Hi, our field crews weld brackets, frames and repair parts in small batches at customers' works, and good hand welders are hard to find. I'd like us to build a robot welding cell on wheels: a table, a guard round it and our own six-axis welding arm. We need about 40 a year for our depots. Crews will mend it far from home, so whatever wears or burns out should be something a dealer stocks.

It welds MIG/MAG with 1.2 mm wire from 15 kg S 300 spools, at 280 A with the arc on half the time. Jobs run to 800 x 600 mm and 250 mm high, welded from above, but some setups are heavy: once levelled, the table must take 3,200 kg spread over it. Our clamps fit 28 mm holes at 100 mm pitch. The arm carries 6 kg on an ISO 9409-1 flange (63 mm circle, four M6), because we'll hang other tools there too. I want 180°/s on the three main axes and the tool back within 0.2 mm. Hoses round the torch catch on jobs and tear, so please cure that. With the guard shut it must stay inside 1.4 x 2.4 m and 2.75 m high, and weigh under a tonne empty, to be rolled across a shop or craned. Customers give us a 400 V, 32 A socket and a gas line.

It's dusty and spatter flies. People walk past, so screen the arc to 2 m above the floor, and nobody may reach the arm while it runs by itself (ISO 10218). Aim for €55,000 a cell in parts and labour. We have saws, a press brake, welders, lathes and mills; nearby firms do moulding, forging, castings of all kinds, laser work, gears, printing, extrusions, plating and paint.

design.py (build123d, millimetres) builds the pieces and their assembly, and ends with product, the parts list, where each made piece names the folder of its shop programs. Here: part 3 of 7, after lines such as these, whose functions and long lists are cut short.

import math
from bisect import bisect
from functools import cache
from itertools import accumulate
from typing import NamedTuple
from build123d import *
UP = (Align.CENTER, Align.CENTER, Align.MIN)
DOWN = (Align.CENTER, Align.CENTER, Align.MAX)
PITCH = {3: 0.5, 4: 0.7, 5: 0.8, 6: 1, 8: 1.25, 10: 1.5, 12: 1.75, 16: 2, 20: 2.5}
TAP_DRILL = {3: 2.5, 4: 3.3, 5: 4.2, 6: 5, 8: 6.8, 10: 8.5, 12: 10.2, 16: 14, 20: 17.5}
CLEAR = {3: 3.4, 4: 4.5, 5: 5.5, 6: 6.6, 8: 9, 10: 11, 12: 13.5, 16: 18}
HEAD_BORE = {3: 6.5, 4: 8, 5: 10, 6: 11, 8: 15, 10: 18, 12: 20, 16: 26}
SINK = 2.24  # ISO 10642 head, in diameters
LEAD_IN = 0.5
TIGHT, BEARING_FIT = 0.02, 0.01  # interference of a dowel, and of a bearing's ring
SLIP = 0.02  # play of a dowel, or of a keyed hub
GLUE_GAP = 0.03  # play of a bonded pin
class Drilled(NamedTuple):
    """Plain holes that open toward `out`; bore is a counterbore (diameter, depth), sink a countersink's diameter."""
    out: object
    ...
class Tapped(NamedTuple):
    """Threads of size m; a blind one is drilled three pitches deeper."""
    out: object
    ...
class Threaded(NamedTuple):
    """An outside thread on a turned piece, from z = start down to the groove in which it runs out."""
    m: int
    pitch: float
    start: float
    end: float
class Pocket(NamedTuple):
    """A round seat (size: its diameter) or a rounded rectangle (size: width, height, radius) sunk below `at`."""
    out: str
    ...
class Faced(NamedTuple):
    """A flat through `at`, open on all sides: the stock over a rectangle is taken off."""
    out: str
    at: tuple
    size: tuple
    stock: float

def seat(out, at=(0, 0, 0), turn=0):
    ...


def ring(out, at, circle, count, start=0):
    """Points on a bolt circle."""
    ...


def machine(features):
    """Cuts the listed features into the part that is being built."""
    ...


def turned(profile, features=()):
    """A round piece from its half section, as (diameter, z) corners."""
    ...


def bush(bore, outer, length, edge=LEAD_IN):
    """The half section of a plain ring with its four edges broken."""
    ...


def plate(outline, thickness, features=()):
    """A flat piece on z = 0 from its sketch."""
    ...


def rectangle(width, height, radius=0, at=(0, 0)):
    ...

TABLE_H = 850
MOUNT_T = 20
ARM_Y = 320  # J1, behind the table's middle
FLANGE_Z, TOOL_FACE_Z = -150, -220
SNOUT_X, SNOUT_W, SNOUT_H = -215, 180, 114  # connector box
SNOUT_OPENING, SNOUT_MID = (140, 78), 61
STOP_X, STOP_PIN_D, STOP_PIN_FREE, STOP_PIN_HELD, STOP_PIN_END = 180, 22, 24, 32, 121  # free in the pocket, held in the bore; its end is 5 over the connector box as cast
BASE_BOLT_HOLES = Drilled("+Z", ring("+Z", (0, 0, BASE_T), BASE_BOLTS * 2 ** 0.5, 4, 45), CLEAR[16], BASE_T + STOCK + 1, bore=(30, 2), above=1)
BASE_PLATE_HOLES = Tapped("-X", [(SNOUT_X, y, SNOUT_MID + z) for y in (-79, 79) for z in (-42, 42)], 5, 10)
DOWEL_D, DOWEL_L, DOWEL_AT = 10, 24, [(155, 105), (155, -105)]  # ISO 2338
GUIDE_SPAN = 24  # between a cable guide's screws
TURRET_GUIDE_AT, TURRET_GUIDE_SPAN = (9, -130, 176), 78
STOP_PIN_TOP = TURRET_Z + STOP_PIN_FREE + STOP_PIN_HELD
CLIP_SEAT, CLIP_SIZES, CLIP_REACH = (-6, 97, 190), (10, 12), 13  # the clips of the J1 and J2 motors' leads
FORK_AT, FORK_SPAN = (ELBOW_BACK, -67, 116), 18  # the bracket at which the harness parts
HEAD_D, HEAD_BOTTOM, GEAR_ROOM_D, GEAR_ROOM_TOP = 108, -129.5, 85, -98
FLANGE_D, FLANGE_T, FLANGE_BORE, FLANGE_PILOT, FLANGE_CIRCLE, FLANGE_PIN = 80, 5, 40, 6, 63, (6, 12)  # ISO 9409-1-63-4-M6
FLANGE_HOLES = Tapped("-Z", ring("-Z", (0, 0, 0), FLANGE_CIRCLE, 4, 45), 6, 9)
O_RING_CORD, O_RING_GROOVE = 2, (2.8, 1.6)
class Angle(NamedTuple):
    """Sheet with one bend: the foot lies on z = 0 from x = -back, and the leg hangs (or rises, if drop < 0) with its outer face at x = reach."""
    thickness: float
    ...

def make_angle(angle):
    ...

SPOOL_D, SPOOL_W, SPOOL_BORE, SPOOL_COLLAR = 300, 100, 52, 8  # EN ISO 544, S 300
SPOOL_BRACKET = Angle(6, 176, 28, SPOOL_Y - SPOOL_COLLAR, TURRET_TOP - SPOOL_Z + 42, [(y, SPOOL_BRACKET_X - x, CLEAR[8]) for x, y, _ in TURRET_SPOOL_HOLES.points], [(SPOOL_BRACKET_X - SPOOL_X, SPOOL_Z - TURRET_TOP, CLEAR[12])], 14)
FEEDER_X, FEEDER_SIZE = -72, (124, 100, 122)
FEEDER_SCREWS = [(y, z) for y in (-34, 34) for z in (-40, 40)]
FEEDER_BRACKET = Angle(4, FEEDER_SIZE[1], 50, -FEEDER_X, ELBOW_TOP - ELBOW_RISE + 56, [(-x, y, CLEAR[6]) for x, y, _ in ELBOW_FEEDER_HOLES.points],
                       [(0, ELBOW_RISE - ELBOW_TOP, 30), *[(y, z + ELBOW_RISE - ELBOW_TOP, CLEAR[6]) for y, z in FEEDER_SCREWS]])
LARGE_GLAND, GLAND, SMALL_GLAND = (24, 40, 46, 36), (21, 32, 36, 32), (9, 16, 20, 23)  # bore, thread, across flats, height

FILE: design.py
LOOM_HOLE_AT, HARNESS_HOLE_AT = (-32, 90), (15, 50)  # forward and up on the bracket; the harness leaves low, so that its loop stays wide at both ends of J2's travel
CABLE_HOLES = ((*LOOM_HOLE_AT, LARGE_GLAND), (*HARNESS_HOLE_AT, GLAND))
CABLE_BRACKET = Angle(3, 124, 10, 22, -LOOM_HOLE_AT[1] - 30, [(0, side * TURRET_GUIDE_SPAN / 2, CLEAR[5]) for side in (-1, 1)], [(-x, z, gland[1] + 0.4) for x, z, gland in CABLE_HOLES])
FORK_OFFSET = 11  # its gland stands so far outboard of its screws, between the lower arm's plane and the feeder's, and looks down past the hub
FORK_BRACKET = Angle(4, 54, 9, 24, -124, [(0, side * FORK_SPAN / 2 - FORK_OFFSET, CLEAR[5]) for side in (-1, 1)], [(0, 99, GLAND[1] + 0.4)], 6)
COIL_D = (190, 286)  # empty and full
# The conduit's inlet looks along the tangent of the half-used coil, so the wire runs in within 10 degrees of its bore. The bracket, all but its tip
CONDUIT_SLANT, CONDUIT_AT = 25, (150, -120)  # the bore leans back from upright by so much; the bracket's knee, along the bore and across it from the hub
CONDUIT_TAIL = (-CONDUIT_AT[0], -CONDUIT_AT[1])
CONDUIT_BRACKET = Angle(5, 36, 20, 40, -88, [(*CONDUIT_TAIL, CLEAR[12])], [(0, 5 + SPOOL_BRACKET.thickness + SPOOL_COLLAR + SPOOL_W / 2, SMALL_GLAND[1] + 0.4)], tail=CONDUIT_TAIL)
INLET_THREAD, INLET_L = 6, 20


def make_spool_bracket():
    return make_angle(SPOOL_BRACKET)


def make_feeder_bracket():
    return make_angle(FEEDER_BRACKET)


def make_cable_bracket():
    return make_angle(CABLE_BRACKET)


def make_fork_bracket():
    return make_angle(FORK_BRACKET)


def make_conduit_bracket():
    return make_angle(CONDUIT_BRACKET)


DRIVE_PIN_R, HUB_THREAD, HUB_NUT_T = 44.5, Threaded(48, 3, SPOOL_COLLAR + SPOOL_W + 16, SPOOL_COLLAR + SPOOL_W - 2), 15

HUB_AXLE_THREAD = Tapped("-Z", [(0, 0, 0)], 12, 20)


def make_hub_axle():
    return turned([(0, 0), (44, 0), (44, 2), (24, 2), (24, 96), (34, 96), (34, 104), (0, 104)], [HUB_AXLE_THREAD])


def make_hub_drum():
    top, neck = HUB_THREAD.start, HUB_THREAD.end
    with BuildPart() as drum:
        add(turned([(24.1, 2), (104, 2), (104, SPOOL_COLLAR), (SPOOL_BORE - 0.8, SPOOL_COLLAR), (SPOOL_BORE - 0.8, neck - 2), (HUB_THREAD.m, neck), (HUB_THREAD.m, top - 1), (HUB_THREAD.m - 2, top), (36, top), (36, 96), (24.1, 96)]))
        with Locations((0, DRIVE_PIN_R, SPOOL_COLLAR)):
            Cylinder(4.75, 12, align=UP)
    return drum.part


def make_hub_nut():
    with BuildPart() as nut:
        add(turned([(HUB_THREAD.m, 0), (84, 0), (84, 4), (72, 4), (72, HUB_NUT_T), (HUB_THREAD.m, HUB_NUT_T)]))
        with PolarLocations(39, 8), Locations((0, 0, 4)):  # finger grips
            Cylinder(7, HUB_NUT_T, align=UP, mode=Mode.SUBTRACT)
    return nut.part


def make_wire_spool():
    with BuildPart() as spool:
        add(turned([(SPOOL_BORE, 0), (SPOOL_D, 0), (SPOOL_D, 4), (COIL_D[0], 4), (COIL_D[0], SPOOL_W - 4), (SPOOL_D, SPOOL_W - 4), (SPOOL_D, SPOOL_W), (SPOOL_BORE, SPOOL_W)]))
        with BuildSketch():  # windows between the spokes, and the hole for the hub's pin
            with PolarLocations(66, 6):
                Circle(22)
            with Locations((0, DRIVE_PIN_R)):
                Circle(5.5)
        extrude(amount=SPOOL_W, mode=Mode.SUBTRACT)
    return spool.part


def make_welding_wire():
    return turned([(COIL_D[0], 4), (COIL_D[1], 4), (COIL_D[1], SPOOL_W - 4), (COIL_D[0], SPOOL_W - 4)])


def make_wire_inlet():
    """A ceramic trumpet in a nut, which screws onto the conduit's gland."""
    with BuildPart() as inlet:
        add(turned([(SMALL_GLAND[1], 0), (19, 0), (19, INLET_L - 1), (18, INLET_L), (14, INLET_L), (8, INLET_L - 2.5), (4.5, INLET_L - 6), (3, INLET_L - 10), (3, INLET_THREAD), (SMALL_GLAND[1], INLET_THREAD)]))
        add(make_lock_nut(*SMALL_GLAND[1:3]))
    return inlet.part


FEEDER_HOLES = Tapped("+X", [(0, y, z) for y, z in FEEDER_SCREWS], 6, 12)
FEEDER_PORTS, PORT_L = {"wire": (0, 0, 22), "current": (-28, 30, 22), "gas": (-36, -6, 10), "motor": (-18, -20, 18)}, 14  # on its back: y, z and diameter
LOOM_PLATE_T, LOOM_GLAND_AT = 4, (-FEEDER_SIZE[0] - 66, -26)  # a gland under the feeder grips the welding loom, so its ports carry no pull
FEEDER_LOOM_HOLES = Tapped("-Z", [(11 - FEEDER_SIZE[0], LOOM_GLAND_AT[1] + y, -FEEDER_SIZE[2] / 2) for y in (-8, 20)], 6, 12)


def make_wire_feeder():
    """Its outlet lies on the origin and looks along x."""
    length, width, height = FEEDER_SIZE
    with BuildPart() as feeder:
        Box(length, width, height, align=(Align.MAX, Align.CENTER, Align.CENTER))
        fillet(feeder.edges().filter_by(Axis.X), 10)
        with Locations((-length / 2, -width / 2, 0)):  # the door over the rolls
            Box(length - 24, 10, height - 30)
        with Locations(seat("+Y", (-length / 2 - 14, width / 2 - 30, -height / 2 - 26))):  # geared motor
            Cylinder(30, 90)
        with Locations(*[(x, 0, height / 2) for x in (-40, -84)]):  # pressure knobs
            Cylinder(10, 22, align=UP)
        with Locations(seat("+X")):  # the torch cable's outlet, for wire, current and gas
            Cylinder(11, PORT_L, align=UP)
        for y, z, d in FEEDER_PORTS.values():
            with Locations(seat("-X", (-length, y, z))):
                Cylinder(d / 2, PORT_L, align=UP)
        machine([FEEDER_HOLES, FEEDER_LOOM_HOLES])
    return feeder.part


def loom_plate_outline():
    with BuildSketch() as outline:
        with Locations((LOOM_GLAND_AT[0] + 28, LOOM_GLAND_AT[1])):
            RectangleRounded(116, 60, 8)
        with Locations(LOOM_GLAND_AT):
            Circle(LARGE_GLAND[1] / 2 + 0.2, mode=Mode.SUBTRACT)
        with Locations(*[p[:2] for p in FEEDER_LOOM_HOLES.points]):
            Circle(CLEAR[6] / 2, mode=Mode.SUBTRACT)
    return outline.sketch


def make_loom_plate():
    return plate(loom_plate_outline(), LOOM_PLATE_T)


GUIDE_T, GUIDE_H, GUIDE_EYE, GUIDE_BORE = 22, 34, (-40, 17), 25
GUIDE_SCREWS = Drilled("+Z", ring("+Z", (0, 0, GUIDE_H), GUIDE_SPAN, 2), CLEAR[5], GUIDE_H, bore=(HEAD_BORE[5], GUIDE_H - 14))
GUIDE_FEATURES = [GUIDE_SCREWS, Drilled("+Y", [(GUIDE_EYE[0], GUIDE_T / 2, GUIDE_EYE[1])], GUIDE_BORE, GUIDE_T, sink=GUIDE_BORE + 3)]


def guide_outline():
    return rectangle(78, GUIDE_T, 4, (-18, 0))


@cache
def make_cable_guide():
    return plate(guide_outline(), GUIDE_H, GUIDE_FEATURES)


STOP_PIN_L, STOP_PIN_FIT = STOP_PIN_TOP - STOP_PIN_END, STOP_PIN_D - 0.06
STOP_PIN = [(0, 0), (STOP_PIN_D - 2, 0), (STOP_PIN_FIT, 1), (STOP_PIN_FIT, STOP_PIN_L - 1), (STOP_PIN_D - 2, STOP_PIN_L), (0, STOP_PIN_L)]


@cache
def make_pad(length, width, thickness):
    """Buffers and sealing strips; the face that is stuck on lies on z = 0."""
    with BuildPart() as pad:
        Box(length, width, thickness, align=UP)
    return pad.part


def make_stop_pin():
    return turned(STOP_PIN)


MOUNT_W, MOUNT_HOLE = 372, 80  # the welding leads come up through its middle
MOUNT_SCREWS = Drilled("+Z", ring("+Z", (0, 0, MOUNT_T), 250, 8, 22.5), CLEAR[12], MOUNT_T, sink=SINK * 12)  # flush, since the arm's leads sweep over them
MOUNT_THREADS = Tapped("+Z", [(x, y, MOUNT_T) for x, y, _ in BASE_BOLT_HOLES.points], 16, MOUNT_T, through=True)
MOUNT_FEATURES = [MOUNT_SCREWS, MOUNT_THREADS, Drilled("+Z", [(x, y, MOUNT_T) for x, y in DOWEL_AT], DOWEL_D - TIGHT, MOUNT_T, reamed=True)]


def mount_outline():
    with BuildSketch() as outline:
        RectangleRounded(MOUNT_W, MOUNT_W, 12)
        Circle(MOUNT_HOLE / 2, mode=Mode.SUBTRACT)
    return outline.sketch


def make_mounting_plate():
    return plate(mount_outline(), MOUNT_T, MOUNT_FEATURES)


# The connector plate's x runs across the base, and its z points to the rear. The plate and all on it
PANEL_T = 5
PLUG_AT, PLUG_SCREWS = (0, -19), [(x, y) for x in (-51.5, 51.5) for y in (-16, 16)]  # heavy-duty connector, size 16 B
HOLDER_AT, HOLDER_SCREWS = (-36, 20), (-20, 20)
CELL_D, CELL_L, CELL_PITCH, CELL_Z = 14.5, 50.5, 17, 9.6  # IEC size AA
BOARD_AT, BOARD_SIZE, BOARD_T, BOARD_HOLES, STANDOFF_L = (16, 20), (42, 32), 1.6, [(-16.5, -11.5), (16.5, 11.5)], 8
SIGNAL_AT, SIGNAL_FLANGE, SIGNAL_SHELL, SIGNAL_SCREWS = (53, 22), (33.3, 2), 28.5, [(x, y) for x in (-13.5, 13.5) for y in (-13.5, 13.5)]  # MIL-DTL-26482, shell 18
SIGNAL_BACK, SIGNAL_FRONT = -19, 62
LOCK_NUT_T, EARTH_AT = 4, (-66, -19)
# The arm's leads: diameter, place in the connector's clamp, and x and y in the cable tube
LEADS = {"J1": (10, 30, -1.5, 14), "J2": (12, -18.5, 10, 10.5), "J3": (10, 3.5, 8, -2.5), "J4": (8, -30, 14.2, -9.4), "J5": (8, 14, 1.8, -9.4), "J6": (8, -7, 8, -14.5), "sensor": (4, 21.5, 0.9, -3.4)}
WELD_LEADS = {"current": (14, -10.5, -9.5), "gas": (8, -17, 1), "motor": (8, -9, 2.5)}  # diameter, and x and y in the cable tube
CLAMP_Z = (-18, -32)
PANEL_THREADS = [Tapped("+Z", [(PLUG_AT[0] + x, PLUG_AT[1] + y, PANEL_T) for x, y in PLUG_SCREWS], 4, PANEL_T, through=True),
                 Tapped("+Z", [*[(HOLDER_AT[0] + x, HOLDER_AT[1], PANEL_T) for x in HOLDER_SCREWS], *[(BOARD_AT[0] + x, BOARD_AT[1] - y, PANEL_T) for x, y in BOARD_HOLES],
                               *[(SIGNAL_AT[0] + x, SIGNAL_AT[1] + y, PANEL_T) for x, y in SIGNAL_SCREWS]], 3, PANEL_T, through=True),
                 Tapped("+Z", [(*EARTH_AT, PANEL_T)], 5, PANEL_T, through=True)]


def panel_outline():
    with BuildSketch() as outline:
        RectangleRounded(SNOUT_W - 6, 102, 5)
        with Locations(PLUG_AT):
            RectangleRounded(82, 35, 3, mode=Mode.SUBTRACT)
        with Locations(SIGNAL_AT):
            Circle((SIGNAL_SHELL + 0.5) / 2, mode=Mode.SUBTRACT)
        with Locations(*[(y, z - SNOUT_MID) for _, y, z in BASE_PLATE_HOLES.points]):
            Circle(CLEAR[5] / 2, mode=Mode.SUBTRACT)
    return outline.sketch


def make_connector_plate():
    return plate(panel_outline(), PANEL_T, PANEL_THREADS)


def make_base_connector():
    """Housing, levers, the hood of the motor cable and the clamp of the arm's leads."""
    with BuildPart() as plug:
        with BuildSketch():
            RectangleRounded(113, 43, 4)
            with Locations(*PLUG_SCREWS):
                Circle(CLEAR[4] / 2, mode=Mode.SUBTRACT)
        extrude(amount=4)
        with BuildSketch():
            RectangleRounded(92, 42, 6)
        extrude(amount=30)
        with BuildSketch(Plane.XY.offset(30)):
            RectangleRounded(92, 42, 6)
        extrude(amount=52, taper=4)
        with Locations((0, 0, 82)):
            Cylinder(15, 18, align=UP)
        with GridLocations(56, 1, 2, 1), Locations((0, 0, 30)):
            Box(20, 47, 26)
        Box(78, 32, -CLAMP_Z[0], align=DOWN)
        Box(76, 18, -CLAMP_Z[1], align=DOWN)
        machine([Drilled("-Z", [(x, 0, CLAMP_Z[1])], d, CLAMP_Z[0] - CLAMP_Z[1]) for d, x, *_ in LEADS.values()])
    return plug.part


def make_signal_connector():
    """The flanged socket, with the encoder cable's plug on it."""
    width, thickness = SIGNAL_FLANGE
    with BuildPart() as plug:
        with BuildSketch():
            RectangleRounded(width, width, 3)
            with Locations(*SIGNAL_SCREWS):
                Circle(1.6, mode=Mode.SUBTRACT)
        extrude(amount=thickness)
        add(turned([(0, SIGNAL_BACK), (SIGNAL_SHELL, SIGNAL_BACK), (SIGNAL_SHELL, 8), (32, 8), (32, 26), (27, 26), (27, 46), (20, 50), (20, SIGNAL_FRONT), (0, SIGNAL_FRONT)]))
    return plug.part


@cache
def make_gland(bore, thread, across, height):
    """A cable gland; its thread points down from z = 0."""
    with BuildPart() as gland:
        add(turned([(bore, -10), (thread, -10), (thread, 5), (across - 2, 5), (across - 2, height - 5), (bore + 3, height), (bore, height)]))
        add(make_lock_nut(thread, across))
    return gland.part


CLIP_W, CLIP_WALL, CLIP_LEGS = 14.4, 2.3, 1.6


@cache
def make_cable_clip(d):
    """A P-clip with its screw on z; the cable runs along y."""
    with BuildPart() as clip:
        with Locations(seat("+Y", (-CLIP_REACH, 0, d / 2 + CLIP_WALL))):
            Cylinder(d / 2 + CLIP_WALL, CLIP_W)
        with Locations(((6 - CLIP_REACH) / 2, 0)):
            Box(CLIP_REACH + 6, 12, CLIP_LEGS, align=UP)
        machine([Drilled("+Y", [(-CLIP_REACH, CLIP_W / 2, d / 2 + CLIP_WALL)], d, CLIP_W), Drilled("+Z", [(0, 0, CLIP_LEGS)], 5.3, CLIP_LEGS)])
    return clip.part


class Lug(NamedTuple):
    """A bare ring terminal: its palm lies on z = 0 round the hole, and its barrel along x."""
    name: str
    hole: float
    palm: float
    thickness: float
    barrel: float
    bore: float
    start: float
    end: float


EARTH_LUG, RETURN_LUG = Lug("bare ring terminal 6 mm2, M5", 5.3, 9.5, 1.7, 5.5, 3.8, 10, 18), Lug("bare ring terminal 50 mm2, M12", 13, 20, 2.6, 12.4, 9.8, 20, 38)


@cache
def make_lug(lug):
    with BuildPart() as terminal:
        with BuildSketch():
            Circle(lug.palm / 2)
            Rectangle(lug.start + 1, lug.palm, align=(Align.MIN, Align.CENTER))
            Circle(lug.hole / 2, mode=Mode.SUBTRACT)
        extrude(amount=lug.thickness)
        with Locations(seat("+X", (lug.start, 0, lug.barrel / 2 + 0.1))):
            Cylinder(lug.barrel / 2, lug.end - lug.start, align=UP)
        machine([Drilled("+X", [(lug.end, 0, lug.barrel / 2 + 0.1)], lug.bore, lug.end - lug.start - 2)])
    return terminal.part


@cache
def make_lock_nut(thread, across):
    with BuildPart() as nut:
        with BuildSketch():
            RegularPolygon(across / 2, 6, major_radius=False)
            Circle(thread / 2, mode=Mode.SUBTRACT)
        extrude(amount=LOCK_NUT_T)
    return nut.part


def make_battery_holder():
    with BuildPart() as holder:
        Box(58, 33, 12, align=UP)
        with GridLocations(1, CELL_PITCH, 1, 2), Locations(seat("+X", (0, 0, CELL_Z))):
            Cylinder(CELL_D / 2, CELL_L, mode=Mode.SUBTRACT)
        machine([Drilled("+Z", [(x, 0, 12) for x in HOLDER_SCREWS], CLEAR[3], 12, bore=(HEAD_BORE[3], 10))])
    return holder.part


def make_battery_board():
    with BuildPart() as board:
        with BuildSketch():
            Rectangle(*BOARD_SIZE)
            with Locations(*BOARD_HOLES):
                Circle(1.6, mode=Mode.SUBTRACT)
        extrude(amount=BOARD_T)
    return board.part


BOARD_STANDOFF, CLIP_STANDOFF = (3, 5.5, STANDOFF_L, 5), (5, 8, 40, 6)  # thread, across flats, length, stud


def standoff_thread(m, across, length, stud):
    return Tapped("+Z", [(0, 0, length)], m, 2 * m, through=True)


@cache
def make_standoff(m, across, length, stud):
    with BuildPart() as standoff:
        with BuildSketch():
            RegularPolygon(across / 2, 6, major_radius=False)
        extrude(amount=length)
        Cylinder(m / 2, stud, align=DOWN)
        machine([standoff_thread(m, across, length, stud)])
    return standoff.part


# ---------------------------------------------------------------- shock sensor and torch

ADAPTER_T, SENSOR_T, SENSOR_BORE, SENSOR_FLAT, SENSOR_PILOT = 11, 22, 34, -28, (48, 2)  # the adapter takes the sensor's holes to the flange's
SENSOR_TOP = FLANGE_Z - ADAPTER_T
SENSOR_LOW, NOSE_TOP, BRACKET_TOP = SENSOR_TOP - SENSOR_T, -187, -193  # the gaps let the nose tilt by 8 degrees
ADAPTER_SEAT = SENSOR_PILOT[0] + 0.1
ADAPTER = [(SENSOR_BORE + 1, SENSOR_PILOT[1]), (ADAPTER_SEAT, SENSOR_PILOT[1]), (ADAPTER_SEAT, LEAD_IN), (SENSOR_PILOT[0] + 1, 0), (HEAD_D - 1, 0), (HEAD_D, LEAD_IN), (HEAD_D, ADAPTER_T - 6), (HEAD_D - 12, ADAPTER_T),
           (FLANGE_BORE - 0.03, ADAPTER_T), (FLANGE_BORE - 0.03, ADAPTER_T + 4.5), (FLANGE_BORE - 1, ADAPTER_T + 5), (SENSOR_BORE + 1, ADAPTER_T + 5), (SENSOR_BORE, ADAPTER_T + 4.5), (SENSOR_BORE, SENSOR_PILOT[1] + LEAD_IN)]
ADAPTER_SCREWS = Drilled("-Z", FLANGE_HOLES.points, CLEAR[6], ADAPTER_T, bore=(HEAD_BORE[6], 6.5))
ADAPTER_THREADS = Tapped("-Z", ring("-Z", (0, 0, 0), 88, 6, 30), 5, ADAPTER_T, through=True)
ADAPTER_PINS = Drilled("-Z", ring("-Z", (0, 0, 0), FLANGE_CIRCLE, 2), FLANGE_PIN[0] - TIGHT, ADAPTER_T, reamed=True)
SENSOR_SCREWS = Drilled("-Z", [(x, y, SENSOR_LOW) for x, y, _ in ADAPTER_THREADS.points], CLEAR[5], SENSOR_T, bore=(HEAD_BORE[5], 6))
SENSOR_THREADS = Tapped("-X", [(SENSOR_FLAT, -5.5, -200), (SENSOR_FLAT, 5.5, -213)], 5, 9)
TORCH_DOWEL = (4, 12)  # ISO 2338; two at each end of the bracket
DOWEL_SITS, DOWEL_SLIDES = (TORCH_DOWEL[0] - TIGHT, TORCH_DOWEL[1] / 2), (TORCH_DOWEL[0] + SLIP, TORCH_DOWEL[1] / 2 + 1)  # diameter and depth of their holes
DOWEL_ZONE = 0.02  # position of the two that enter the sensor's nose, as a zone's diameter
SENSOR_PINS = Drilled("-X", [(x, -y, z) for x, y, z in SENSOR_THREADS.points], *DOWEL_SLIDES, reamed=True)
TORCH_AT, TORCH_TILT = (45, 0, -320), 17
TORCH_PLACE = Pos(*TORCH_AT) * Rot(0, -TORCH_TILT, 0)
CLAMP_W, CLAMP_H, CLAMP_BORE, CLAMP_BACK, CLAMP_FRONT, CLAMP_GAP = 52, 50, 30, 28, 21, 0.5
CLAMP_SCREWS = [(y, z) for y in (-21, 21) for z in (7.5, 42.5)]
BRACKET_W, BRACKET_T, FOOT_SCREWS, FOOT_PINS = 22, 13, (-12, 1), (-20, 19)
TORCH_PIN, TORCH_PIN_Z, TORCH_PIN_IN = (5, 16), 8.5, 9  # ceramic, so that it insulates; it sets the torch's turn and height in its holder
NECK_D, NECK_WALL, NECK_R, NECK_BEND, NECK_TOP, NECK_STRAIGHTS = 16, 3, 100, 45, -32, (68, 60)


def make_sensor_adapter():
    return turned(ADAPTER, [ADAPTER_SCREWS, ADAPTER_THREADS, ADAPTER_PINS])


def make_shock_sensor():
    """The housing, drawn at the heights that it has on the wrist. Springs press the nose's plate on its seat; a crash tilts the nose and opens the contact."""
    top, low, pilot = SENSOR_TOP, SENSOR_LOW, SENSOR_PILOT[0] - 0.03
    return turned([(SENSOR_BORE, top + 1.8), (pilot, top + 1.8), (pilot, top), (HEAD_D - 1, top), (HEAD_D, top - LEAD_IN), (HEAD_D, low + 12), (HEAD_D - 3, low + 11), (HEAD_D - 3, low + 8), (HEAD_D, low + 7), (HEAD_D, low + 4), (HEAD_D - 8, low),
                   (62, low), (62, low + 4), (75, low + 4), (75, top - 8), (SENSOR_BORE, top - 8)], [SENSOR_SCREWS, Drilled("+Z", [(*ADAPTER_PINS.points[1][:2], top)], FLANGE_PIN[0] + SLIP, 7)])


def make_sensor_nose():
    seat_z = SENSOR_LOW + 4
    return turned([(SENSOR_BORE, seat_z + 5), (72, seat_z + 5), (72, seat_z), (54, seat_z), (54, NOSE_TOP), (62, NOSE_TOP), (62, TOOL_FACE_Z + 1), (60, TOOL_FACE_Z), (SENSOR_BORE + 4, TOOL_FACE_Z), (SENSOR_BORE, TOOL_FACE_Z + 3)],
                  [Faced("-X", (SENSOR_FLAT, 0, (NOSE_TOP + TOOL_FACE_Z) / 2), (40, NOSE_TOP - TOOL_FACE_Z), 5), SENSOR_THREADS, SENSOR_PINS])


def on_torch(u, w):
    """A point beside the torch's axis, in the bracket's outline."""
    p = (TORCH_PLACE * Pos(u, 0, w)).position
    return p.X, p.Z


def bracket_outline():
    back = SENSOR_FLAT - BRACKET_T
    with BuildSketch() as outline:
        Polygon((back, BRACKET_TOP), (back, -288), on_torch(-CLAMP_BACK - BRACKET_T, 7), on_torch(-CLAMP_BACK - BRACKET_T, -25), on_torch(-CLAMP_BACK, -25), on_torch(-CLAMP_BACK, 25), (SENSOR_FLAT, -278),
                (SENSOR_FLAT, BRACKET_TOP), align=None)
        fillet([v for v in outline.vertices() if -295 < v.Y < -270], 14)
        fillet(outline.vertices().sort_by_distance((*on_torch(-CLAMP_BACK - BRACKET_T, 7), 0))[0], 6)
    return outline.sketch


TORCH_BACKWARD = (-math.cos(math.radians(TORCH_TILT)), -math.sin(math.radians(TORCH_TILT)), 0)
BRACKET_TOP_SCREWS = Drilled("-X", [(SENSOR_FLAT - BRACKET_T, z, BRACKET_W / 2 - y) for _, y, z in SENSOR_THREADS.points], CLEAR[5], BRACKET_T)
BRACKET_FOOT_SCREWS = Drilled(TORCH_BACKWARD, [(*on_torch(-CLAMP_BACK - BRACKET_T, w), BRACKET_W / 2) for w in FOOT_SCREWS], CLEAR[6], BRACKET_T)
BRACKET_PINS = [Drilled("+X", [(x, z, BRACKET_W / 2 - y) for x, y, z in SENSOR_PINS.points], *DOWEL_SITS, reamed=True),
                Drilled(tuple(-v for v in TORCH_BACKWARD), [(*on_torch(-CLAMP_BACK, w), BRACKET_W / 2) for w in FOOT_PINS], *DOWEL_SLIDES, reamed=True)]
HOLDER_THREADS = [Tapped("+X", [(-CLAMP_GAP, y, z) for y, z in CLAMP_SCREWS], 5, 22), Tapped("-X", [(-CLAMP_BACK, 0, CLAMP_H / 2 + w) for w in FOOT_SCREWS], 6, CLAMP_BACK - CLAMP_BORE / 2 + LEAD_IN, through=True)]
HOLDER_PINS = [Drilled("-X", [(-CLAMP_BACK, 0, CLAMP_H / 2 + w) for w in FOOT_PINS], *DOWEL_SITS, reamed=True),
               Drilled("+X", [(-CLAMP_BORE / 2, 0, CLAMP_H / 2 + TORCH_PIN_Z)], TORCH_PIN[0] + GLUE_GAP, TORCH_PIN_IN, above=LEAD_IN, reamed=True)]
CLAMP_CAP_SCREWS = Drilled("+X", [(CLAMP_FRONT, y, z) for y, z in CLAMP_SCREWS], CLEAR[5], CLAMP_FRONT)


def make_torch_bracket():
    return plate(bracket_outline(), BRACKET_W, [BRACKET_TOP_SCREWS, BRACKET_FOOT_SCREWS, *BRACKET_PINS])


def clamp_outline(x0, x1):
    with BuildSketch() as outline:
        with Locations(((x0 + x1) / 2, 0)):
            RectangleRounded(x1 - x0, CLAMP_W, 1)
        Circle(CLAMP_BORE / 2, mode=Mode.SUBTRACT)
    return outline.sketch


def make_torch_holder():
    return plate(clamp_outline(-CLAMP_BACK, -CLAMP_GAP), CLAMP_H, [*HOLDER_THREADS, *HOLDER_PINS])


def make_torch_clamp():
    return plate(clamp_outline(CLAMP_GAP, CLAMP_FRONT), CLAMP_H, [CLAMP_CAP_SCREWS])


TORCH_TOP, BODY_D, BODY_END, BODY_STEP, SLEEVE_SPRING = 38, 24, -56, 15, 0.08
BODY_THREAD = Tapped("+Z", [(0, 0, TORCH_TOP)], 12, 14, through=True, fine=1)
# The neck plugs 24 deep into the body, against an O-ring. Two cone-point screws in its seats key its bend and press it on the socket's wall, which takes the current
NECK_RING, NECK_FLOOR, NECK_SCREW, NECK_SEAT_D = 11, NECK_TOP + O_RING_GROOVE[1], (5, 6, 1.5), 4.5  # the screw: thread, length and tip
NECK_SCREW_Z = (NECK_TOP - 6, BODY_END + 6)
BODY_NECK_THREADS = Tapped("+X", [(BODY_D / 2 + 0.1, 0, z) for z in NECK_SCREW_Z], NECK_SCREW[0], (BODY_D - NECK_D) / 2 + 0.6, through=True)
NECK_SEATS = Drilled("+X", [(NECK_D / 2, 0, z) for z in NECK_SCREW_Z], 3, NECK_WALL + 0.5, sink=NECK_SEAT_D)
TORCH_BODY = [(NECK_D + 1, BODY_END), (BODY_D - 1, BODY_END), (BODY_D + SLEEVE_SPRING, BODY_END + 0.5), (BODY_D + SLEEVE_SPRING, BODY_STEP), (20, BODY_STEP), (20, TORCH_TOP - 1), (18, TORCH_TOP), (BODY_THREAD.core, TORCH_TOP), (BODY_THREAD.core, TORCH_TOP - 18),
              (8, TORCH_TOP - 20), (8, NECK_FLOOR), (NECK_D + 0.1, NECK_FLOOR), (NECK_D + 0.1, BODY_END + 0.5)]
SLEEVE_Z, SLEEVE_L = BODY_END - 2, 83
TORCH_SLEEVE, SLEEVE_SLIT = bush(BODY_D, CLAMP_BORE, SLEEVE_L), Pocket("+Y", (0, CLAMP_BORE / 2, SLEEVE_L / 2), (SLEEVE_L + 4, 1.5, 0.74), 3.3)
BODY_PIN_HOLE, SLEEVE_PIN_HOLE = Drilled("-X", [(-BODY_D / 2, 0, TORCH_PIN_Z)], TORCH_PIN[0] + SLIP, 4.5, above=0.1, reamed=True), Drilled("-X", [(-CLAMP_BORE / 2, 0, TORCH_PIN_Z - SLEEVE_Z)], CLEAR[5], 3.5)
SLEEVE_KEY_HOLES = Drilled("+X", [(CLAMP_BORE / 2, 0, z - SLEEVE_Z) for z in NECK_SCREW_Z], CLEAR[5], 3.5)
NIPPLE_WASHER, NIPPLE_L, SWIVEL_L, BOOT_TOP, SLEEVING_D = (18, 1.5, 13), 10, 18, 62, 17.6  # the cable ends in a swivel, so J4 and J6 don't twist it
NIPPLE_Z = TORCH_TOP + NIPPLE_WASHER[1]
TIP_HOLDER_L, HOLDER_COLLAR, INSULATOR_END, NOZZLE_SEAT, NOZZLE_D = 52, 4, 24, 7, 23  # lengths are from the neck's end; the threads
HOLDER_THREAD, NOZZLE_THREAD = Threaded(14, 1, INSULATOR_END, HOLDER_COLLAR + 2), Threaded(20, 1, INSULATOR_END, NOZZLE_SEAT + 2)
NECK_THREAD, NECK_TAPPED = Threaded(12, PITCH[12], -11, 0), 15  # the torch's wearing parts screw on
TIP_HOLDER = [(5, NECK_THREAD.start), (10, NECK_THREAD.start), (NECK_THREAD.m, NECK_THREAD.start + 1), (NECK_THREAD.m, 0), (NECK_D, 0), (NECK_D, HOLDER_COLLAR), (HOLDER_THREAD.m, HOLDER_COLLAR), (HOLDER_THREAD.m, INSULATOR_END - 1),
              (12, INSULATOR_END), (12, TIP_HOLDER_L - 1), (10, TIP_HOLDER_L), (5, TIP_HOLDER_L)]
TIP_THREAD = Tapped("+Z", [(0, 0, TIP_HOLDER_L)], 6, 10, through=True)
GAS_PORTS = Drilled("+X", [(6, 0, 34)], 2.5, 12)
INSULATOR = [(13, HOLDER_COLLAR), (NOZZLE_D - 1, HOLDER_COLLAR), (NOZZLE_D, HOLDER_COLLAR + 0.5), (NOZZLE_D, NOZZLE_SEAT), (NOZZLE_THREAD.m, NOZZLE_SEAT), (NOZZLE_THREAD.m, INSULATOR_END - 0.7), (NOZZLE_THREAD.m - 1.4, INSULATOR_END), (13, INSULATOR_END)]
INSULATOR_TAPPED = Tapped("+Z", [(0, 0, INSULATOR_END)], HOLDER_THREAD.m, INSULATOR_END - HOLDER_COLLAR, through=True, fine=HOLDER_THREAD.pitch)
NOZZLE_TAPPED = Tapped("-Z", [(0, 0, NOZZLE_SEAT)], NOZZLE_THREAD.m, 20, through=True, fine=NOZZLE_THREAD.pitch)
NOZZLE = [(NOZZLE_TAPPED.core, NOZZLE_SEAT), (NOZZLE_D - 0.6, NOZZLE_SEAT), (NOZZLE_D, NOZZLE_SEAT + 0.3), (NOZZLE_D, 54), (17, 76), (15, 76), (15, 56), (NOZZLE_TAPPED.core, 48)]


def make_torch_body():
    return turned(TORCH_BODY, [BODY_THREAD, BODY_PIN_HOLE, BODY_NECK_THREADS])


def make_torch_sleeve():
    return turned(TORCH_SLEEVE, [SLEEVE_SLIT, SLEEVE_PIN_HOLE, SLEEVE_KEY_HOLES])


def make_cable_nipple():
    """The swivel's fixed half, with its sprung contact bands and its gas seal; it seats on a lock washer on the body's top."""
    with BuildPart() as nipple:
        add(turned([(7, -12), (11, -12), (12, -11.5), (12, 0), (16.8, 0), (16.8, NIPPLE_L), (12.1, NIPPLE_L), (12.1, 5.1), (14.1, 5.1), (14.1, 1.9), (7, 1.9)]))
        add(make_lock_nut(15, 17))
    return nipple.part


def make_cable_swivel():
    """The turning half, which is crimped on the torch cable."""
    return turned([(7, 2), (14, 2), (14, 5), (12, 5), (12, NIPPLE_L + 0.1), (16, NIPPLE_L + 0.1), (16, SWIVEL_L), (7, SWIVEL_L)])


def make_torch_boot():
    """Drawn free: it is stretched by a twentieth over the body, and the cable turns in its mouth."""
    return turned([(18.9, BODY_STEP), (BODY_D, BODY_STEP), (BODY_D, TORCH_TOP + 12), (20, BOOT_TOP), (16.6, BOOT_TOP), (16.6, TORCH_TOP + 18), (20.4, TORCH_TOP + 12), (20.4, TORCH_TOP), (18.9, TORCH_TOP)])


@cache
def make_neck_screw():
    """ISO 4027; its tip lies on the origin."""
    m, length, tip = NECK_SCREW
    with BuildPart() as screw:
        add(turned([(0, 0), (tip, 0), (m, (m - tip) / 2), (m, length), (0, length)]))
        with BuildSketch(Plane.XY.offset(length)):
            RegularPolygon(m / 4, 6, major_radius=False)
        extrude(amount=-2, mode=Mode.SUBTRACT)
    return screw.part


def neck_tube(bore, outer, top, run_on):
    """A tube along the neck, from the height top to run_on past the neck's end."""
    with BuildPart() as tube:
        with BuildLine(Plane.XZ) as path:
            first = Line((0, top), (0, NECK_TOP - NECK_STRAIGHTS[0]))
            bend = JernArc(first @ 1, first % 1, NECK_R, -NECK_BEND)
            PolarLine(bend @ 1, NECK_STRAIGHTS[1] + run_on, direction=bend % 1)
        with BuildSketch(Plane.XY.offset(top)):
            Circle(outer / 2)
            Circle(bore / 2, mode=Mode.SUBTRACT)
        sweep(path=path.wire())
    return tube.part


NECK_MOUTH = Pos(-NECK_R, 0, NECK_TOP - NECK_STRAIGHTS[0]) * Rot(0, NECK_BEND, 0) * Pos(NECK_R, 0, -NECK_STRAIGHTS[1]) * Rot(180, 0, 0)


def make_torch_neck():
    """Hard-drawn CuCr1Zr, bent cold and never heated: it springs back from 120 N m, far more than trips the shock sensor. It is listed as copper"""
    with BuildPart() as neck:
        add(neck_tube(NECK_D - 2 * NECK_WALL, NECK_D, NECK_TOP, 0))
        with Locations(NECK_MOUTH):
            Cylinder(NECK_THREAD.m / 2, NECK_TAPPED, align=DOWN, mode=Mode.SUBTRACT)
        machine([NECK_SEATS])
    return neck.part


def make_neck_sleeving():
    return neck_tube(NECK_D + 0.05, SLEEVING_D, BODY_END, HOLDER_COLLAR)


def make_tip_holder():
    return turned(TIP_HOLDER, [TIP_THREAD, GAS_PORTS])


def make_nozzle_insulator():
    return turned(INSULATOR, [INSULATOR_TAPPED])


def make_gas_nozzle():
    return turned(NOZZLE, [NOZZLE_TAPPED])


def make_contact_tip():
    return turned([(1.3, -7), (6, -7), (6, 0), (8, 0), (8, 17), (5, 23), (1.3, 23)])


# ---------------------------------------------------------------- slotted profile, 40 series with slots of 8

GRID, SLOT, SLOT_LIP, SLOT_ROOM, SLOT_DEPTH, PROFILE_R, CORE_D = 40, 8.2, 4.5, 20, 12.2, 4, TAP_DRILL[8]


def profile_section(nx, ny):
    """The outline (x, y, corner radius), the hollows and the cores of a profile of nx by ny cells."""
    slot = [(-SLOT / 2, 0), (-SLOT / 2, SLOT_LIP), (-SLOT_ROOM / 2, SLOT_LIP), (-SLOT_ROOM / 2, 6.5), (-4.3, SLOT_DEPTH)]
    slot += [(-t, d) for t, d in slot[::-1]]
    cells = lambda n: [GRID * (k - (n - 1) / 2) for k in range(n)]
    outline, hollows = [], []
    for k, (along, across) in enumerate(((nx, ny), (ny, nx)) * 2):
        turn = lambda x, y: [(x, y), (-y, x), (-x, -y), (y, -x)][k]
        w, h = along * GRID / 2, across * GRID / 2
        outline += [(*turn(-w, -h), PROFILE_R), *[(*turn(c + t, d - h), 0) for c in cells(along) for t, d in slot]]
        hollows.append([turn(x - w, y - h) for x, y in ((2.2, 3.4), (3.4, 2.2), (7.8, 2.2), (7.8, 7.8), (2.2, 7.8))])
    if nx * ny == 2:
        hollows.append([(17.5, -7), (17.5, 7), (12, 8), (5, 14.5), (-5, 14.5), (-12, 8), (-17.5, 7), (-17.5, -7), (-12, -8), (-5, -14.5), (5, -14.5), (12, -8)])
    if nx * ny == 4:
        arm = [(37.5, -7), (37.5, 7), (32, 8), (25, 14), (17, 14), (14, 17)]
        hollows.append([[(x, y), (-y, x), (-x, -y), (y, -x)][k] for k in range(4) for x, y in [(25, -14), (32, -8), *arm]])
    return outline, hollows, [(x, y) for x in cells(nx) for y in cells(ny)]


class Bar(NamedTuple):
    """A length of profile, from z = 0 upward."""
    cells: tuple
    length: float
    features: list


def cores_tapped(cells, length, ends=("-Z", "+Z")):
    return [Tapped(end, [(x, y, length * (end == "+Z")) for x, y in profile_section(*cells)[2]], 8, 26, through=True) for end in ends]


def key_holes(axis, half, heights, beside=0):
    """Holes across a profile, from slot to slot: through them the key turns the M8 screw whose head lies in the slot and whose thread is in the next profile's core."""
    floor = half - SLOT_DEPTH
    return [Drilled("+" + axis, [(*((floor, beside) if axis == "X" else (beside, floor)), z) for z in heights], 7, 2 * floor)]

def make_bar(bar):
    outline, hollows, cores = profile_section(*bar.cells)
    with BuildPart() as length:
        with BuildSketch() as face:
            Polygon(*[p[:2] for p in outline], align=None)
            fillet([v for v in face.vertices() if any(r and math.hypot(v.X - x, v.Y - y) < 0.01 for x, y, r in outline)], PROFILE_R)
            for hollow in hollows:
                Polygon(*hollow, align=None, mode=Mode.SUBTRACT)
            with Locations(*cores):
                Circle(CORE_D / 2, mode=Mode.SUBTRACT)
        extrude(amount=bar.length)
        machine(bar.features)
    return length.part


# ---------------------------------------------------------------- table

TABLE_W, TABLE_L, TOP_T = 1200, 2000, 12
EDGE_H, END_CAP_T = 2 * GRID, 4
PEG_D, PEG_L, PEG_BLADE = CORE_D + 0.04, 6, 1.5  # an end cap's pegs
TOP_W, TOP_L = TABLE_W - 2 * GRID, TABLE_L - 2 * GRID
EDGE_X, EDGE_Y = (TABLE_W - GRID) / 2, (TABLE_L - GRID) / 2
FRAME_TOP = TABLE_H - EDGE_H
SKIRT_H, SKIRT_T = EDGE_H - TOP_T, 8
HOLE_D, HOLE_PITCH = 28, 100
TABLE_HOLES = [(HOLE_PITCH * i, -HOLE_PITCH * k) for i in range(-5, 6) for k in range(10)]
CABLE_WELL, CABLE_WELL_D, ARM_WELL_D = (-20, 770), 110, 60  # behind the arm, and under J1
TUBE_W, TUBE_H, TUBE_WALL, TUBE_R = 80, 120, 4, 8  # width and wall
FRAME_Z = FRAME_TOP - TUBE_H
LEG_X, LEG_Y = 490, 870
RIB_Y, CROSS_TUBE_Y = (-450, 150, 490), (150, 490)
FOOT_Y, FOOT_D, RETURN_AT = (-650, -250, 250, 650), 50, (350, -750)  # a ninth foot takes the return lead
TOP_EARTH_AT, SHELF_EARTH_AT = (160, 260), (230, 260)
EYE_Y, EYE_Z, EYE_BOSS_L, EYE_SHANK = 770, 690, 16, 25  # the bosses pass through both walls of the tube
# At work the cell stands on four levelling feet; with the table empty it is let down on its castors. Feet and castors
CASTOR_H, CASTOR_D, CASTOR_W, CASTOR_TRAIL, CASTOR_STEM, CASTOR_INSET, JACKED, LEG_PLATE_T = 100, 80, 40, 26, 15, 110, 4, 12
AXLE_Z, SPINDLE, SPINDLE_NUT = JACKED + CASTOR_D / 2, Threaded(20, PITCH[20], 128, 40), (30, 10)  # the nut: ISO 4035
LEG_Z = CASTOR_H + LEG_PLATE_T
LOWER_Z, LOWER_X, SHELF_T = 140, 410, 5
SHELF_Z = LOWER_Z + GRID / 2
SHELF_SCREW_Y = (-620, 620)
POST_Y, POST_L = -365, 1440  # the front posts' front cell, and the guard's height
POST_CORES = (POST_Y, POST_Y + GRID, EDGE_Y - GRID, EDGE_Y)
FRONT_POST_L = 1600  # the front posts carry their cross rail higher, so that the forearm can roll under it
TOP_RAIL_Z, FRONT_RAIL_Z = POST_L - GRID / 2, FRONT_POST_L - GRID / 2
CROSS_RAILS = [(POST_Y, FRONT_RAIL_Z), (EDGE_Y, TOP_RAIL_Z)]
# The edge rails' screws: along the skirt, and over the subframe. Those in the upper slot keep a rail from rolling outward under a job, a door or the guard lock
SIDE_SKIRT_SCREWS = [*[(y, GRID / 2) for y in (-860, POST_Y + GRID / 2, 300, 860)], *[(y, 1.5 * GRID) for y in (-900, -600, POST_Y - GRID / 2, POST_Y + 1.5 * GRID, 900)]]
END_SKIRT_SCREWS = [*[(x, GRID / 2) for x in (-300, 300)], *[(x, 1.5 * GRID) for x in (-420, -140, 140, 420)]]
ACCESS_D = 22

SIDE_TUBE_L, END_TUBE_L, CROSS_TUBE_L = 2 * LEG_Y - TUBE_W, 2 * LEG_X + TUBE_W - 2 * TUBE_WALL, 2 * LEG_X - TUBE_W


def tube_holes(heights, bolt_side):
    """Bolt holes in one wall of a tube, and holes for the key in the other."""
    return [Drilled(way, [(0, s * TUBE_H / 2, z) for z in heights], CLEAR[12] if way == bolt_side else ACCESS_D, TUBE_WALL) for way, s in (("+Y", 1), ("-Y", -1))]


SIDE_TUBE_HOLES = [*tube_holes([y + SIDE_TUBE_L / 2 for y in FOOT_Y], "+Y"), Drilled("+X", [(TUBE_W / 2, EYE_Z - FRAME_Z - TUBE_H / 2, SIDE_TUBE_L / 2 + y) for y in (-EYE_Y, EYE_Y)], EYE_SHANK, TUBE_W)]
END_TUBE_HOLES = tube_holes([END_TUBE_L / 2 + x for x in (-LEG_X, LEG_X)], "-Y")


def make_tube(length, features=()):
    with BuildPart() as tube:
        with BuildSketch():
            RectangleRounded(TUBE_W, TUBE_H, TUBE_R)
            RectangleRounded(TUBE_W - 2 * TUBE_WALL, TUBE_H - 2 * TUBE_WALL, TUBE_R - TUBE_WALL, mode=Mode.SUBTRACT)
        extrude(amount=length)
        machine(features)
    return tube.part


@cache
def make_side_tube():
    return make_tube(SIDE_TUBE_L, SIDE_TUBE_HOLES)


@cache
def make_end_tube():
    return make_tube(END_TUBE_L, END_TUBE_HOLES)


CROSS_TUBE_HOLES = [Drilled("-Y", [(0, -TUBE_H / 2, CROSS_TUBE_L / 2)], 8, TUBE_WALL)]  # a vent for welding


@cache
def make_cross_tube():
    return make_tube(CROSS_TUBE_L, CROSS_TUBE_HOLES)


def tube_cap_outline():
    return rectangle(TUBE_W, TUBE_H, TUBE_R)


@cache
def make_tube_cap():
    return plate(tube_cap_outline(), TUBE_WALL)


def leg_pad_outline():
    """It spreads the leg's bolt over the tube's wall"""
    with BuildSketch() as outline:
        RectangleRounded(TUBE_W - 2 * TUBE_R - 1, TUBE_W - 2 * TUBE_R - 1, 4)
        Circle(CLEAR[12] / 2, mode=Mode.SUBTRACT)
    return outline.sketch


@cache
def make_leg_pad():
    return plate(leg_pad_outline(), LEG_PLATE_T)


EYE_BOSS = [(0, -TUBE_W - 4), (EYE_SHANK - 2, -TUBE_W - 4), (EYE_SHANK - 0.4, -TUBE_W - 3), (EYE_SHANK - 0.4, 0), (40, 0), (40, EYE_BOSS_L - 1), (38, EYE_BOSS_L), (0, EYE_BOSS_L)]
EYE_BOSS_THREAD = Tapped("+Z", [(0, 0, EYE_BOSS_L)], 16, 31)
TOP_FOOT = [(0, 0), (FOOT_D - 2, 0), (FOOT_D, 1), (FOOT_D, SKIRT_H), (0, SKIRT_H)]
TOP_FOOT_THREAD = Tapped("-Z", [(0, 0, 0)], 12, 22)


@cache
def make_eye_boss():
    return turned(EYE_BOSS, [EYE_BOSS_THREAD])


@cache
def make_top_foot():
    return turned(TOP_FOOT, [TOP_FOOT_THREAD])


TOP_THREADS = Tapped("+Z", [(y, ARM_Y - x, TOP_T) for x, y, _ in MOUNT_SCREWS.points], 12, TOP_T, through=True)
TOP_EARTH = Tapped("+Z", [(*TOP_EARTH_AT, TOP_T)], 5, TOP_T, through=True)
TOP_BORES = Drilled("+Z", [(x, y, TOP_T) for x, y in TABLE_HOLES], HOLE_D, TOP_T)  # drilled, so that the clamping bolts fit them


def top_outline():
    with BuildSketch() as outline:
        Rectangle(TOP_W, TOP_L)
        with Locations(CABLE_WELL):
            Circle(CABLE_WELL_D / 2, mode=Mode.SUBTRACT)
        with Locations((0, ARM_Y)):
            Circle(ARM_WELL_D / 2, mode=Mode.SUBTRACT)
    return outline.sketch


def make_table_top():
    return plate(top_outline(), TOP_T, [TOP_BORES, TOP_THREADS, TOP_EARTH])


def strip_outline(length, screws):
    """A skirt or rib under the top; y is its height over the subframe."""
    with BuildSketch() as outline:
        Rectangle(length, SKIRT_H, align=(Align.CENTER, Align.MIN))
        if screws:
            with Locations(*screws):
                Circle(3.5, mode=Mode.SUBTRACT)
    return outline.sketch


SIDE_SKIRT, END_SKIRT, TOP_RIB = (TOP_L, SIDE_SKIRT_SCREWS), (TOP_W - 2 * SKIRT_T, END_SKIRT_SCREWS), (TOP_W - 2 * SKIRT_T, ())


@cache
def make_side_skirt():
    return plate(strip_outline(*SIDE_SKIRT), SKIRT_T)


@cache
def make_end_skirt():
    return plate(strip_outline(*END_SKIRT), SKIRT_T)


@cache
def make_top_rib():
    return plate(strip_outline(*TOP_RIB), SKIRT_T)


LEG_L = FRAME_Z - LEG_PLATE_T - LEG_Z
SIDE_EDGE_L = TABLE_L - 2 * END_CAP_T
LOWER_CROSS_L, LOWER_SIDE_L = 2 * (LEG_X - GRID), 2 * LEG_Y - GRID
LEG_WALL = 2.5  # the rail's screw bears on it, and is reached through the opposite wall
LEG = Bar((2, 2), LEG_L, [*cores_tapped((2, 2), LEG_L), Drilled("+X", [(GRID, 0, LOWER_Z - LEG_Z)], 14, GRID), Drilled("-X", [(-GRID, 0, LOWER_Z - LEG_Z)], CLEAR[8], GRID)])
LOWER_CROSS = Bar((1, 1), LOWER_CROSS_L, cores_tapped((1, 1), LOWER_CROSS_L) + key_holes("X", GRID / 2, [LOWER_CROSS_L / 2 + x for x in (-LOWER_X, LOWER_X)]))
LOWER_SIDE = Bar((1, 1), LOWER_SIDE_L, cores_tapped((1, 1), LOWER_SIDE_L))
SIDE_EDGE = Bar((1, 2), SIDE_EDGE_L, key_holes("Y", GRID, [SIDE_EDGE_L / 2 + y for y in POST_CORES]))
END_EDGE = Bar((1, 2), TOP_W, [])
LEG_PLATE_SCREWS = Drilled("+Z", [(x, y, LEG_PLATE_T) for x, y in profile_section(2, 2)[2]], CLEAR[8], LEG_PLATE_T, sink=SINK * 8)
LEG_PLATE_THREAD = Tapped("+Z", [(0, 0, LEG_PLATE_T)], 12, LEG_PLATE_T, through=True)
FOOT_PLATE_THREADS = [Tapped("+Z", [(x, 0, LEG_PLATE_T)], m, LEG_PLATE_T, through=True) for x, m in ((0, SPINDLE.m), (CASTOR_INSET, 16))]


@cache
def make_leg():
    return make_bar(LEG)


@cache
def make_lower_cross_rail():
    return make_bar(LOWER_CROSS)


@cache
def make_lower_side_rail():
    return make_bar(LOWER_SIDE)


@cache
def make_side_edge_rail():
    return make_bar(SIDE_EDGE)


@cache
def make_end_edge_rail():
    return make_bar(END_EDGE)


def leg_plate_outline():
    return rectangle(2 * GRID, 2 * GRID, PROFILE_R)


@cache
def make_leg_plate():
    return plate(leg_plate_outline(), LEG_PLATE_T, [LEG_PLATE_SCREWS, LEG_PLATE_THREAD])


def foot_plate_outline():
    return rectangle(2 * GRID + CASTOR_INSET, 2 * GRID, PROFILE_R, (CASTOR_INSET / 2, 0))


@cache
def make_foot_plate():
    return plate(foot_plate_outline(), LEG_PLATE_T, [LEG_PLATE_SCREWS, *FOOT_PLATE_THREADS])


@cache
def make_levelling_foot():
    with BuildPart() as foot:
        add(turned([(0, 0), (80, 0), (80, 8), (36, 20), (SPINDLE.m, 22), (SPINDLE.m, SPINDLE.start - 1.5), (SPINDLE.m - 3, SPINDLE.start), (0, SPINDLE.start)]))
        with BuildSketch(Plane.XY.offset(SPINDLE.end - 16)):  # for the spanner
            RegularPolygon(12, 6, major_radius=False)
        extrude(amount=14)
    return foot.part


@cache
def make_end_cap(ny):
    """A round peg places the cap. The second peg is a blade across the line of the cores: it keeps the cap from turning and leaves their pitch free."""
    first, *others = profile_section(1, ny)[2]
    with BuildPart() as cap:
        with BuildSketch():
            RectangleRounded(GRID, ny * GRID, PROFILE_R)
        extrude(amount=END_CAP_T)
        with BuildSketch():
            for core in others:
                with Locations(core):
                    Circle(PEG_D / 2)
                    Rectangle(GRID, PEG_BLADE, mode=Mode.INTERSECT)
            with Locations(first):
                Circle(PEG_D / 2)
        extrude(amount=-PEG_L)
    return cap.part


CONTROLLER_AT, CONTROLLER_SIZE = (-140, -85), (580, 550, 455)
SOURCE_AT, SOURCE_SIZE = (28, -625), (536, 470, 280)
CABINET_FOOT = 15


def cabinet_threads(size):
    return Tapped("-Z", [(x * (size[0] / 2 - 70), y * (size[1] / 2 - 50), 0) for x in (-1, 1) for y in (-1, 1)], 8, 13, through=True)


CABINET_FEET = [(at[0] + x, at[1] + y) for at, size in ((CONTROLLER_AT, CONTROLLER_SIZE), (SOURCE_AT, SOURCE_SIZE)) for x, y, _ in cabinet_threads(size).points]


def shelf_outline():
    with BuildSketch() as outline:
        RectangleRounded(2 * LOWER_X + GRID, 2 * LEG_Y + GRID, 6)
        with Locations(*[(side * LOWER_X, y) for side in (-1, 1) for y in SHELF_SCREW_Y]):
            Circle(CLEAR[6] / 2, mode=Mode.SUBTRACT)
        with Locations(*CABINET_FEET):
            Circle(CLEAR[8] / 2, mode=Mode.SUBTRACT)
    return outline.sketch


SHELF_EARTH = Tapped("+Z", [(*SHELF_EARTH_AT, SHELF_T)], 5, SHELF_T, through=True)


def make_shelf():
    return plate(shelf_outline(), SHELF_T, [SHELF_EARTH])


def cabinet(size):
    """A sheet steel cabinet on four feet, with the seam of its front door."""
    w, d, h = size
    with Locations((0, 0, CABINET_FOOT)):
        Box(w, d, h, align=UP)
    fillet(edges(), 4)
    with BuildSketch(Plane.XZ.offset(d / 2 - 30)) as seam:
        with Locations((0, CABINET_FOOT + h / 2)):
            Rectangle(w + 2, h + 2)
            Rectangle(w - 6, h - 6, mode=Mode.SUBTRACT)
    extrude(seam.sketch, amount=3, mode=Mode.SUBTRACT)
    with Locations(*cabinet_threads(size).points):
        Cylinder(20, CABINET_FOOT, align=UP)
    machine([cabinet_threads(size)])


CONTROLLER_SOCKETS = [(-CONTROLLER_SIZE[0] / 2 + x, CONTROLLER_SIZE[1] / 2 + 30, z) for x, z in ((50, 330), (50, 200), (210, 330), (290, 330), (370, 330), (450, 330))]  # motors, power source, encoders, guard lock, box, pendant
EARTH_BAR = (CONTROLLER_SIZE[0] / 2 - 40, CONTROLLER_SIZE[1] / 2 + 16, 70)
SOURCE_SOCKETS = [(SOURCE_SIZE[0] / 2 + 24, y, 240) for y in (-130, -40, 50)]  # return, weld current, supply
SOURCE_PORTS = [(SOURCE_SIZE[0] / 2 + 24, y, 170) for y in (-80, -10, 130)]  # gas out, the feeder's motor, gas in
PENDANT_SIZE, PENDANT_AT, TRAY_H = (170, 300, 54), (CONTROLLER_SIZE[0] / 2 + 2, -30, 135), 90  # the teach pendant stands in a tray on the controller's far side


def make_controller():
    w, d, h = CONTROLLER_SIZE
    with BuildPart() as controller:
        cabinet(CONTROLLER_SIZE)
        with Locations((-w / 2 + 95, -d / 2, 125)):  # fan grille
            Box(120, 8, 130)
            with GridLocations(12, 1, 8, 1), Locations((0, -4, 0)):
                Box(5, 4, 110, mode=Mode.SUBTRACT)
        with Locations(seat("-Y", (-w / 2 + 18, -d / 2, 60)), seat("-Y", (-w / 2 + 18, -d / 2, h - 30)), seat("-Y", (w / 2 - 70, -d / 2, h - 70))):  # door locks, main switch
            Cylinder(14, 8, align=UP)
        with Locations((-w / 2, d / 2 - 60, h - 110)):  # the hood over the cable entries
            Box(24, 90, 110)
        with Locations(*[seat("+Y", p) for p in CONTROLLER_SOCKETS]):
            Box(60, 44, 30, align=DOWN)
        with Locations(seat("+Y", EARTH_BAR)):
            Box(36, 12, 16, align=DOWN)
        with Locations((PENDANT_AT[0] + PENDANT_SIZE[2] / 2, *PENDANT_AT[1:])):
            with Locations((0, 0, -2)):
                Box(PENDANT_SIZE[2] + 8, PENDANT_SIZE[0] + 8, TRAY_H, align=UP)
            Box(PENDANT_SIZE[2] + 4, PENDANT_SIZE[0] + 4, TRAY_H, align=UP, mode=Mode.SUBTRACT)
    return controller.part


def make_teach_pendant():
    """It lies on its back, with its lower edge on y = 0."""
    w, h, d = PENDANT_SIZE
    with BuildPart() as pendant:
        extrude(rectangle(w, h, 16, (0, h / 2)), amount=d)
        fillet(pendant.faces().sort_by(Axis.Z)[-1].edges(), 5)
        machine([Pocket("+Z", (0, y, d), (w - 36, height, 4), 1) for y, height in ((75, 110), (190, 96))])  # keys, screen
        for x, radius, height in ((50, 16, 22), (-50, 10, 10)):  # stop button, mode key
            with Locations((x, h - 34, d)):
                Cylinder(radius, height, align=UP)
        with Locations((-w / 2, 170, d / 2)):  # enabling switch
            Box(12, 80, 18)
        with Locations(seat("+Y", (0, h, d / 2))):
            Cylinder(9, 24, align=UP)
    return pendant.part


COUPLING_L, COUPLING_ACROSS = 56, 22  # the shop's gas line plugs in here


def make_gas_coupling():
    with BuildPart() as coupling:
        add(turned([(0, 0), (12, 0), (12, 10), (18, 10), (18, COUPLING_L), (9, COUPLING_L), (9, COUPLING_L - 14), (0, COUPLING_L - 14)]))
        with BuildSketch(Plane.XY.offset(10)):
            RegularPolygon(COUPLING_ACROSS / 2, 6, major_radius=False, rotation=30)
        extrude(amount=30)
    return coupling.part
